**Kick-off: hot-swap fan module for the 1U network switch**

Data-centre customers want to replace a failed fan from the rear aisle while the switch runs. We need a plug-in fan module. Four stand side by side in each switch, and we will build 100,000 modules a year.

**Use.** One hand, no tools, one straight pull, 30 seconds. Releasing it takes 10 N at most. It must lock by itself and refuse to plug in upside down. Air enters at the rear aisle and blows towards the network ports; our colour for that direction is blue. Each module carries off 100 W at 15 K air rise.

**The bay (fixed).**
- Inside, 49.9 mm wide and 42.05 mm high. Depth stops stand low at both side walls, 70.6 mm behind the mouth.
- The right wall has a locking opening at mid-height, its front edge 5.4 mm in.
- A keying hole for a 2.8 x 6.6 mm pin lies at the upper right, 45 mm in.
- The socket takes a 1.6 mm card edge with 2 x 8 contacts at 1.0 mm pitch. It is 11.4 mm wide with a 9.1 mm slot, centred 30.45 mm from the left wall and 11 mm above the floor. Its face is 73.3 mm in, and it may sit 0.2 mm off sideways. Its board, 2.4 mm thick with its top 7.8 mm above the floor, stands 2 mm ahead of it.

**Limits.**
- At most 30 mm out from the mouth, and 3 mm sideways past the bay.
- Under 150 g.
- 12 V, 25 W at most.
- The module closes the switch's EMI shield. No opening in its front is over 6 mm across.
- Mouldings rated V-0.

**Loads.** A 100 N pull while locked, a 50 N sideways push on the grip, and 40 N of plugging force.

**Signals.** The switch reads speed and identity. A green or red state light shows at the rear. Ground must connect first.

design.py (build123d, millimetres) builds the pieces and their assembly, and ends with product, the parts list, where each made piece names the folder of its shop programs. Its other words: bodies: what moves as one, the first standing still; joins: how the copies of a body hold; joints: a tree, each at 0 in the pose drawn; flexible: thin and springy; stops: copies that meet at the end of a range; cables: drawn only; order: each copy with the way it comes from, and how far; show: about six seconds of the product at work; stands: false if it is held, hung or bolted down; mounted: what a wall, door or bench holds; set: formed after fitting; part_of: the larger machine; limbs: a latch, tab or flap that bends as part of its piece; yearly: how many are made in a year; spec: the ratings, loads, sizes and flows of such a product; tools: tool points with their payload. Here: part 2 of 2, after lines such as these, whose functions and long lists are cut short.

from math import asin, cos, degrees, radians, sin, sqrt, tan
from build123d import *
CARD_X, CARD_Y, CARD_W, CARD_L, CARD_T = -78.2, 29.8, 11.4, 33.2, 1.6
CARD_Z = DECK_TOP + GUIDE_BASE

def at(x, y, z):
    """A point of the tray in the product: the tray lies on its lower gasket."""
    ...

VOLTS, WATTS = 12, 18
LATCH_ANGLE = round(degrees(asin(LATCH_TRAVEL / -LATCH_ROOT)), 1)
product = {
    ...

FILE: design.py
    "order": [
        {"put": ["Tray-1"]},
        {"put": ["Latch spring-1"], "path": [[0, -3.1, 0], [-9.5, 0, 0], [0, -20, 0], [-75, 0, 0]]},
        {"put": ["Latch rivet-1", "Latch rivet-2"], "from": [0, 1, 0], "travel": 8},
        {"put": ["Paddle-1"], "from": [1, 0, 0], "travel": 10},
        {"put": ["Handle-1"], "from": [1, 0, 0], "travel": 15},
        {"put": ["Handle screw-1", "Handle screw-2"], "from": [-1, 0, 0], "travel": 80},
        {"group": "fan unit", "steps": [
            {"put": ["Fan frame-1", "Fan motor rotor-1", "Impeller-1"]},
            {"put": ["Light pipe-1"], "from": [-1, 0, 0], "travel": 45},
            {"put": ["Retainer-1"], "path": [[-2.8, 0, 0], [0, 0, 45]]}]},  # the fan's plug is passed through it first
        {"put": ["@fan unit"], "path": [[-11, 0, 0], [0, 0, 45]]},
        {"put": ["Fan screw-1", "Fan screw-2"], "from": [-1, 0, 0], "travel": 70},
        {"group": "plug", "steps": [
            {"put": ["Interface board-1"]},
            {"put": ["Fan header-1"], "from": [0, 0, 1], "travel": 8},
            {"put": ["Connector guide-1"], "from": [0, 0, -1], "travel": 10},
            {"put": ["Deck-1"], "path": [[0, 0, -3], [20, 0, 0]]}]},
        {"put": ["@plug"], "path": [[0, 1.45, 0], [-30, 0, 0]]},
        {"put": ["Deck rivet-1", "Deck rivet-2"], "from": [0, 0, 1], "travel": 10},
        {"put": ["Fan plug-1"], "from": [0, 0, 1], "travel": 8},
        {"put": ["Long EMI gasket-1"], "from": [0, 0, 1], "travel": 5},
        {"put": ["Long EMI gasket-2"], "from": [0, 0, -1], "travel": 5},
        {"put": ["Short EMI gasket-1"], "from": [0, -1, 0], "travel": 5},
        {"put": ["Short EMI gasket-2"], "from": [0, 1, 0], "travel": 5},
    ],

    "show": [
        {"move": {"latch": LATCH_ANGLE}, "seconds": 0.8},
        {"move": {"latch": 0}, "seconds": 0.4},
        {"light": True, "seconds": 0.8},
        {"move": {"fan": 2880}, "seconds": 4, "steady": True},
    ],
    "spec": {
        "mates": [["Fan frame-1", "fan 40"], ["Retainer-1", "fan 40 seat"]],  # bay, guide pin and card edge have the switch maker's own sizes
        "swap": {"pull": [1, 0, 0], "grip": "Handle-1", "release": "latch", "tools": False},
        "air": {"in": [1, 0, 0], "watts": 100, "rise": 15},  # one module's share of the switch's heat
        "volts": VOLTS, "watts": WATTS, "grams": 115,
        "loads": [{"on": "Handle-1", "newtons": 100, "way": [1, 0, 0]},  # a pull against the latch
                  {"on": "Handle-1", "newtons": 50, "way": [0, 1, 0]},  # a hard squeeze, for a moment
                  {"on": "Interface board-1", "newtons": 40, "way": [1, 0, 0], "at": at(CARD_X, CARD_Y, CARD_Z + CARD_T / 2)}],  # plugging in
    },
}
